Hi, our lab wants to show that something insect-sized can fly with no wire and nothing on board to run down. What I need is a tiny magnetically driven flying rotor: our coils on the bench make the field, the rotor spins with it and lifts itself. It should fly for as long as the field is on. We'll build them ourselves, about 50 a year, because they get lost and stepped on. Students will put them together under a microscope, so one has to come out like the next without much fiddling.

Keep it under 11 mm across, 10 mm high and 25 mg all in, so that it does no harm when it hits somebody or a sample. The coils are fixed: the field alternates along one horizontal line, 3.1 to 21 mT at 40 to 350 Hz. It should lift off from 310 turns a second in ordinary room air. A puff of air to get it turning is fine. There's no control in flight, so it has to stay upright by itself, also after a nudge that leans it 20 degrees.

For spin-up it has to stand in the launch cup we already have and leave it straight upward. The cup is dry PTFE, 2 mm across and 5 mm high, with a blind, flat-bottomed bore 0.85 mm across and 3.5 mm deep. We hold it by its lower half in tweezers. One more thing: there's steel lying about on that bench, and a brush with a flat piece of it shouldn't pull the flyer apart.

The designer's answer:

**What 25 mg and 310 turns a second ask**

At 25 mg the flyer would weigh 0.245 mN, and every milligram must be lifted by blades at most 11 mm across. The field sets the speed: a magnet follows it at one turn a cycle, so lift-off at 310 Hz leaves only 40 Hz in hand. Lift grows with the square of speed, so 350 Hz gives (350/310)² = 1.27 times the lift. Mass therefore matters well below the limit.

The other loads come from spin. At 350 Hz a part 4.3 mm from the axis feels (2π × 350)² × 0.0043 m/s², about 2,100 g. Whatever holds the magnets must withstand the throw at their own radius, and also the steel on the bench.

**One rigid body, 9.4 mm across**

The flyer is a single spinning body: four blades on a hub, a ring round their tips, a stem below for the launch cup, and magnets in a head on top. It has no joint and no motor of its own.

I settle on 9.4 mm over the ring. The same shape scaled to the full 11 mm would have (11/9.4)³ = 1.6 times the body mass, 24 mg instead of 15, and with 6.3 mg of magnets it would reach 30 mg.

Two blades would be simpler, but they make the inertia across the spin axis unequal in two directions, which is bad for a top. Four equal blades avoid that and hold the ring every 90°.

**A ring, because nothing steers it**

The ring weighs about 5.5 mg at a radius of about 4.3 mm, so it adds 5.5 × 4.3² = 102 mg mm² about the spin axis. The whole flyer has 154 about that axis and 120 across it. Without the ring it would have about 52 against 65, and the spin axis would no longer be the one with the largest inertia.

A full duct would also carry inertia. Covering the blades' 3.4 mm of height with a 0.12 mm wall takes 0.12 × 3.4 × 29 = 12 mm³, nearly 14 mg, and brings the flyer to 29 mg. So the ring is a slender bead, 0.3 mm wide and 0.6 mm high, with a flared lip. Its outline is round at the blade tips and flattened between them. Hoop stress at 350 Hz is density times speed squared, 1,150 × 9.5² = 0.1 MPa, which is negligible.

**Blades for slow, thin air**

At 310 Hz the tips move at 1,948 × 0.00445 = 8.7 m/s. With a chord near 3 mm the Reynolds number there is only about 1,700, where a thin cambered plate serves better than a thick profile. The blades are nominally 0.12 mm thick, flat at the nose and steep at the tail, with shallow level ridges on both faces. The high edge leads when the flyer turns counterclockwise seen from above, and that sense drives the air down.

I estimate lift at 310 Hz at 0.22 mN, somewhere between 0.16 and 0.32, for a weight of 0.021 g × 9.81 = 0.206 mN. That is thin, and only flight will settle it.

**Two discs that hold each other**

The magnets are two stock NdFeB discs, 1 mm across and 0.5 mm thick, standing on edge on one horizontal line through the spin axis. Their poles point the same way, so their moments add: 0.78 mm³ at about 1.08 MA/m gives 0.84 mA m². In an alternating field the greatest mean torque is half of moment times field:

- at 3.1 mT: 0.5 × 0.84 × 3.1 = 1.3 µN m
- at 21 mT: 8.8 µN m
- air drag at hover: about 1 µN m, an estimate

A single disc would give 0.65 µN m at the weakest field, too little to hover there, and it would need glue or a press fit. Discs out at the ring would add inertia, but each would be thrown outward with 3.15 mg × (2π × 350)² × 4.3 mm = 0.066 N, with no partner near enough to hold it.

In the head each disc's centre is 0.30 mm from the axis, and the throw falls to 0.0046 N. Across a web 0.1 mm thick the discs pull on each other with an estimated 0.2 N, 44 times as much. No glue is needed.

The notches are 1.1 mm across, so a disc drops in easily, but on its own it could then lie 0.05 mm off centre. Each notch therefore ends in a cone narrowing to 0.96 mm. The pair's pull draws the disc's rounded edge into the cone and centres it, to within the print's own error. The outer faces lie 0.2 mm inside the head's ends, which cuts the pull of flat steel to an estimated 0.09 N.

That depth allows for a print grown by 0.025 mm a side, the most that the stem's gauge bush lets through: (0.65 − 0.6)/2. Its narrower cones hold each disc 0.025/sin 30° = 0.05 mm further out. The pair's pull then falls to about 0.14 N, while steel, 0.15 mm away, pulls with about 0.11 N. From a depth of 0.1 mm only 0.05 mm would be left, and steel would win with about 0.23 N.

**Standing in the cup**

The stem is 0.6 mm across, which leaves 0.25 mm of play in the bore. It can lean by about 0.25/3.2, or 4.5°. A flat end would then stand on its edge, 0.3 mm off the axis, so the stem ends in a half ball that rests on the cup's floor. The stem runs straight for 4.6 mm from its tip, and the blade roots pass 1.2 mm above the rim. The blade tails hang lower, to about 2.7 mm above the cup's floor, but well outside the cup and above the tweezers.

**Printed in one piece**

At 50 a year a mould for 0.12 mm blades with side cores for the notches isn't worth making, and gluing blades on would put the balance in the student's hands. The body is one stereolithography print in resin. It prints upright, so the layers lie alike on all four blades, with the same support pattern in each quarter. Layers must be fine; coarse steps would eat into the 0.05 mm of room round each disc. The ring's inner flank runs in at 45° to a narrow sole, which rests on supports.

**Putting it together**

1. Wash the print, cut off the supports, pare their marks, cure, and polish the pivot round.
2. Pass the stem through a 0.65 mm gauge bush and try each notch with a 1.02 mm pin.
3. Hold the body by its hub, one notch upward, and lay in the first disc with plastic or titanium tweezers.
4. Bring the second disc to the other notch. It turns its poles the right way and snaps home.
5. Weigh the flyer and spin it slowly in the cup. One that wobbles, or weighs 25 mg or more, is rejected.

There are no wires, boards or cells. A damaged flyer is replaced whole.

To fly it, stand it in the cup at 40 Hz and start it counterclockwise with a puff, since an alternating field favours neither direction. Then raise the frequency.

**Check against the brief**

- Under 11 mm across: met, 9.4 mm.
- Under 10 mm high: met, 7.6 mm.
- Under 25 mg: met as drawn, 21 mg (13 mm³ of resin at 1.15 mg/mm³, plus 2 × 3.15 mg). Not met, by estimate, on a print grown by 0.025 mm a side, whose blades are 0.17 mm thick: over some 155 mm² of surface it gains about 4 mm³, or 4.5 mg, and comes to nearly 26 mg. It passes the gauge bush, so the weighing in step 5 has to reject it.
- Flies as long as the field is on: to be tested along with the lift. Nothing on board runs down.
- Follows the given field: to be tested. The margin over drag is wide at 21 mT, but at 3.1 mT and 350 Hz almost nothing is left: 1.3 µN m against about 1 × 1.27. If measured drag is higher, the flyer needs more field or larger magnets.
- Lift-off from 310 Hz: to be tested. At the low end of the estimate even 350 Hz gives 0.16 × 1.27 = 0.20 mN, just short of the weight. In that case the blades must be redrawn for more lift, and their drag checked again.
- Upright after a 20° lean: to be tested. The inertias are in the right order, which steadies the axis but doesn't bring it back; the righting moment from air and field must be calculated first.
- Fits the launch cup: met, with 0.25 mm of play, or 0.2 mm on the largest stem that passes the gauge. A clean upward exit is to be tested; the cup must be kept clean and dry.
- Repeatable assembly by students: two discs to place, centred by their seats; to be tested on the first batch.
- Survives a brush with flat steel: to be tested. It is 0.2 N against 0.09 N on estimates, and 0.14 N against 0.11 N on the most grown print that passes the gauge bush. Keep flyers away from steel all the same.
- No harm to people or samples: not shown by size and mass alone, as the rim runs at 2π × 350 × 0.0047 = 10 m/s. Try it on a spare sample, and wear goggles.

The stem is fragile. A side push of 0.1 N at its end gives 0.1 × 4.6 / 0.0212 = 22 MPa at its root, so the flyer is picked up by the hub only. I accept that, because a thicker stem would add mass and take up play in the cup.

design.py (build123d, millimetres) builds the pieces and their assembly, and ends with product, the parts list, where each made piece names the folder of its shop programs. Its other words: bodies: what moves as one, the first standing still; joins: how the copies of a body hold; order: each copy with the way it comes from, and how far; show: about six seconds of the product at work; spins: how it spins; yearly: how many are made in a year; spec: the ratings, loads, sizes and flows of such a product; balances: it walks, flies, swims or balances.

FILE: design.py
"""Untethered magnetic flying rotor: one printed body and two disc magnets.

Bench coils make a field that alternates along one horizontal axis. The magnets follow it,
the whole flyer spins counterclockwise, and from 310 turns a second the blades lift it.
"""

import math
from itertools import pairwise

from build123d import *


SPAN = 9.4
BLADES = 4
SECTOR = 360 / BLADES

# Blade surface: level lines between a root section and a tip section, flat at the nose and steep at the tail
ROOT_X, TIP_X = 0.2, 4.7
SECTIONS = 5
CAMBER = [  # height, y in the root section, y in the tip section
    (6.2, 0.25, 4.5),
    (5.6, 0.0, 0.4),
    (5.0, -0.1, -2.0),
    (4.4, -0.45, -3.3),
    (3.8, -1.15, -4.0),
    (3.2, -1.8, -4.15),
    (2.6, -2.3, -4.0),
]
NOSE_Z, TAIL_Z = 6.1, 2.7
BLADE_T = 0.12
RIDGE_PITCH = 0.1
RIDGE_BULGE = 0.045  # a ridge's height over its width
EDGE_BULGE = 0.03  # rounds the nose and the tail

# Blade outline from above, as (radius, angle)
NOSE = (1.8, 40)
TIP_LEAD = (4.45, -17)
TIP_TRAIL = (4.6, -52)
TAIL = (3.85, -53)
WAIST = (2.9, -39)
KNEE = (2.15, -29)
CORNER_R = 0.15
NOSE_CLEAR = 0.8  # the outline passes outside the rounded root edge

# Balance ring: a rounded bead with a flared lip, round at the blade tips and flattened between them
RING_Z = 4.3
RING_ROWS = [  # angle within a sector, radius of the bead's middle, radius of the lip's rim
    (0, 4.34, SPAN / 2),
    (12, 4.2, 4.47),
    (26, 4.09, 4.34),
    (38, 4.17, 4.42),
    (50, 4.33, 4.59),
    (62, 4.38, 4.64),
    (78, 4.35, 4.61),
    (SECTOR, 4.34, SPAN / 2),
]
RING_H = 0.6
BEAD_W = 0.3
KEEL = 0.2  # the inner flank runs in at 45 degrees to a narrow sole, which prints on supports
LIP_H, LIP_BULGE = 0.2, 0.04

# Stem and hub. The stem bears 0.1 N across its end: the flyer is handled by its hub,
# with plastic or titanium tweezers only, and is kept away from steel.
STEM_D = 0.6
STEM_L = 4.6  # it ends in a polished half ball, the pivot that carries the flyer during spin-up
HUB_D, HUB_Z = 1.05, 5.9  # the hub widens from the stem up to here
NECK_D, NECK_Z = 1.2, 6.7  # and then rounds off into the head

# The stem mates with the bench's launch bearing: a dry PTFE cup, 2 across and 5 high, with a blind, flat-bottomed bore,
# held upright by its lower half in non-magnetic tweezers. The pivot stands on its floor, the stem has 0.25 of play,
# and the blade roots pass 1.2 above its rim. Like the coils, it stays on the ground and is no piece of the flyer.
LAUNCH_BORE, LAUNCH_DEPTH = 0.85, 3.5

# Head: a cleft barrel across the spin axis, with a notch in each end for a stock 1 x 0.5 disc magnet
MAGNET_D, MAGNET_T = 1.0, 0.5  # precision grade, within 0.01
MAGNET_EDGE_R = 0.05
MAGNET_RECESS = 0.2  # the outer pole lies this far inside the rim, which keeps steel off it, even on a print grown by 0.025 a side
NOTCH_D = 1.1 * MAGNET_D  # ten per cent wider than the magnet
NOTCH_LEAD_IN = 0.03
SEAT_D, SEAT_ANGLE = 0.96, 30  # the notch ends in a cone, in which the pair's pull centres each disc by its rounded edge
WEB_T = 0.1  # between the discs
BRIDGE_W = 0.2  # the web's rim, where it crosses the cleft
HEAD_D = 1.4
HEAD_L = WEB_T + 2 * (MAGNET_T + MAGNET_RECESS)
HEAD_Z = 6.95
HEAD_ANGLE = -42
HEAD_EDGE_R = 0.1
CLEFT_W = 0.35
CLEFT_DEPTH = 0.1  # down to the top of the bridge
LOBE_R = 0.2  # the corners of the two lobes, at the ends of the cleft


def polar(radius, angle, z=0):
    return Vector(radius, 0, z).rotate(Axis.Z, angle)


HEAD = Plane(origin=(0, 0, HEAD_Z), x_dir=polar(1, HEAD_ANGLE + 90), z_dir=polar(1, HEAD_ANGLE))


def camber_point(share, z):
    """The upper face at height z, that share of the way from root to tip: a smooth curve through the rows of CAMBER."""
    heights = [row[0] for row in CAMBER]
    y = sum((root + (tip - root) * share) * math.prod((z - other) / (height - other) for other in heights if other != height) for height, root, tip in CAMBER)
    return Vector(y, z)


def blade_section(share):
    """A thin cambered section, with shallow level ridges on both sides."""
    levels = [NOSE_Z - k * RIDGE_PITCH for k in range(round((NOSE_Z - TAIL_Z) / RIDGE_PITCH) + 1)]
    upper = [camber_point(share, z) for z in levels]
    chords = [camber_point(share, z - RIDGE_PITCH) - camber_point(share, z + RIDGE_PITCH) for z in levels]
    lower = [point + chord.normalized().rotate(Axis.Z, 90) * BLADE_T for point, chord in zip(upper, chords)][::-1]
    with BuildSketch(Plane.YZ.offset(ROOT_X + (TIP_X - ROOT_X) * share)) as section:
        with BuildLine():
            for side, other in ((upper, lower), (lower, upper)):
                for a, b in pairwise(side):
                    SagittaArc(a, b, -RIDGE_BULGE * (b - a).length)
                SagittaArc(side[-1], other[0], -EDGE_BULGE)
        make_face()
    return section.sketch


def blade():
    """One blade: lofted from root to tip, then trimmed to its outline."""
    sections = [blade_section(k / (SECTIONS - 1)) for k in range(SECTIONS)]
    with BuildPart() as part:
        loft(sections)
        with BuildSketch() as outline:
            with BuildLine():
                Polyline(polar(*KNEE), (0, 0), (0, NOSE_CLEAR), polar(*NOSE), polar(*TIP_LEAD))
                RadiusArc(polar(*TIP_LEAD), polar(*TIP_TRAIL), TIP_LEAD[0])
                Line(polar(*TIP_TRAIL), polar(*TAIL))
                ThreePointArc(polar(*TAIL), polar(*WAIST), polar(*KNEE))
            make_face()
            fillet([corner for corner in outline.vertices() if corner.X > ROOT_X], CORNER_R)
        extrude(amount=HEAD_Z, mode=Mode.INTERSECT)
    return part.part


def ring_section(angle, middle, rim):
    """A round-topped, keeled bead whose outer flank flares into a lip."""
    inner, outer, shoulder = middle - BEAD_W / 2, middle + BEAD_W / 2, RING_H - BEAD_W / 2
    with BuildSketch(Plane(origin=(0, 0, RING_Z), x_dir=polar(1, angle), z_dir=polar(1, angle - 90))) as section:
        with BuildLine():
            crown = ThreePointArc((outer, shoulder), (middle, RING_H), (inner, shoulder))
            wall = Line(crown @ 1, (inner, KEEL))
            keel = Line(wall @ 1, (inner + KEEL, 0))
            sole = Line(keel @ 1, (rim - LIP_BULGE, 0))
            lip = ThreePointArc(sole @ 1, (rim, LIP_H / 2), (rim - LIP_BULGE, LIP_H))
            TangentArc(crown @ 0, lip @ 1, tangent=-(crown % 0))
        make_face()
    return section.sketch


def ring_sector():
    """The ring from one corner to the next."""
    sections = [ring_section(*row) for row in RING_ROWS]
    with BuildPart() as part:
        loft(sections)
    return part.part


def notch():
    """The room for one magnet, along z from the middle of the web: conical seat, bore and lead-in."""
    floor, mouth = WEB_T / 2, HEAD_L / 2
    seat_h = (NOTCH_D - SEAT_D) / 2 / math.tan(math.radians(SEAT_ANGLE))
    with BuildPart() as part:
        with BuildSketch(Plane.XZ):
            with BuildLine():
                Polyline((0, floor), (SEAT_D / 2, floor), (NOTCH_D / 2, floor + seat_h), (NOTCH_D / 2, mouth - NOTCH_LEAD_IN), (NOTCH_D / 2 + NOTCH_LEAD_IN, mouth), (0, mouth), close=True)
            make_face()
        revolve(axis=Axis.Z)
    return part.part


def make_body():
    one_blade, one_sector, one_notch = blade(), ring_sector(), notch()
    with BuildPart() as body:
        # Head
        with BuildSketch(HEAD):
            Circle(HEAD_D / 2)
        extrude(amount=HEAD_L / 2, both=True)
        fillet(body.edges().filter_by(GeomType.CIRCLE), HEAD_EDGE_R)

        # Pivot, stem, hub and neck
        with BuildSketch(Plane.XZ):
            with BuildLine():
                pivot = TangentArc((0, 0), (STEM_D / 2, STEM_D / 2), tangent=(1, 0))
                stem = Line(pivot @ 1, (STEM_D / 2, STEM_L))
                hub = Line(stem @ 1, (HUB_D / 2, HUB_Z))
                neck = TangentArc(hub @ 1, (NECK_D / 2, NECK_Z), tangent=hub % 1)
                Polyline(neck @ 1, (0, NECK_Z), pivot @ 0)
            make_face()
        revolve(axis=Axis.Z)

        # Magnet notches on both sides of the web, open to the cleft
        with Locations(HEAD, HEAD.reverse()):
            add(one_notch, mode=Mode.SUBTRACT)
        with BuildSketch(Plane.XY.offset(HEAD_Z).rotated((0, 0, HEAD_ANGLE))):
            Rectangle(2 * HEAD_L, CLEFT_W + 2 * LOBE_R)
            with GridLocations(0, CLEFT_W + HEAD_D, 1, 2):
                RectangleRounded(HEAD_L, HEAD_D, LOBE_R, mode=Mode.SUBTRACT)
            Rectangle(BRIDGE_W, CLEFT_W, mode=Mode.SUBTRACT)
        extrude(amount=HEAD_D, mode=Mode.SUBTRACT)
        with BuildSketch(HEAD):
            with Locations((0, HEAD_D / 2)):
                Rectangle(CLEFT_W, 2 * CLEFT_DEPTH)
        extrude(amount=HEAD_L, both=True, mode=Mode.SUBTRACT)

        # Blades and ring
        with PolarLocations(0, BLADES):
            add(one_sector)
        with PolarLocations(0, BLADES):
            add(one_blade)
    return body.part


def make_magnet():
    """Sintered NdFeB disc, nickel plated, magnetised through its thickness."""
    with BuildPart() as magnet:
        Cylinder(MAGNET_D / 2, MAGNET_T, align=(Align.CENTER, Align.CENTER, Align.MIN))
        fillet(magnet.edges().filter_by(GeomType.CIRCLE), MAGNET_EDGE_R)
    return magnet.part


if __name__ == "__main__":
    body, magnet = make_body(), make_magnet()
    assembly = Compound(children=[
        Location((0, 0, 0)) * body,  # Body-1
        HEAD.offset(WEB_T / 2).location * magnet,  # Magnet-1
        HEAD.offset(-WEB_T / 2 - MAGNET_T).location * magnet,  # Magnet-2
    ])

# Drive: the magnets are the rotor of a two-pole synchronous motor, without gearing, brake or encoder.
# Its stator is the bench's coil set, 3.1 to 21 mT at 40 to 350 Hz; no cell, board or cable is on board.
# The pair's moment of 0.84 mA m2 gives up to 8.8 uN m at 21 mT and 1.3 at 3.1 mT; air drag at hover is about 1.
# Lift is about 0.22 mN at 310 Hz (an estimate, 0.16 to 0.32), for a weight of 0.21 mN.
# Inertia is 154 mg mm2 about the spin axis and 120 across it, so the spin keeps the flyer upright.
product = {
    "name": "Magnetic flying rotor",
    "yearly": 50,
    "pieces": {
        "Body": {"folder": "body", "material": "resin", "finish": "white plastic"},
        "Magnet": {"bought": "MAGNET 1x0.5", "material": "NdFeB", "finish": "nickel", "grams": 0.00315},
    },
    "bodies": {"flyer": ["Body-1", "Magnet-1", "Magnet-2"]},
    # Poles the same way, the discs pull each other into their seats with 0.2 N: 44 times their throw at 350 Hz,
    # 10 times what the field's torque asks, and twice the 0.09 N of flat steel laid on the head's end. There is no glue.
    # They do not touch each other: they clamp the body's web between them
    "joins": [["Magnet-1", "Magnet-2", "magnet"]],
    "spins": {"axis": [0, 0, 1], "at": [0, 0, 0]},
    "balances": True,
    # The magnets are a pair of equal mass, set with non-magnetic tweezers. The first lies loose, with its notch turned upward,
    # until the second draws it into its seat. A flyer that wobbles when spun slowly in the launch bearing is rejected
    "order": [
        {"put": ["Body-1"]},
        {"put": ["Magnet-1"], "from": list(HEAD.z_dir), "travel": 2},
        {"put": ["Magnet-2"], "from": list(-HEAD.z_dir), "travel": 2},
    ],
    "show": [
        {"move": {"spin": 90}, "seconds": 1, "steady": True},
        {"move": {"spin": 270}, "seconds": 1, "steady": True},
        {"move": {"spin": 630}, "seconds": 1, "steady": True},
        {"move": {"spin": 2160}, "seconds": 3, "steady": True},
    ],
    "spec": {"size": [SPAN, SPAN, None], "grams": 0.021},
}
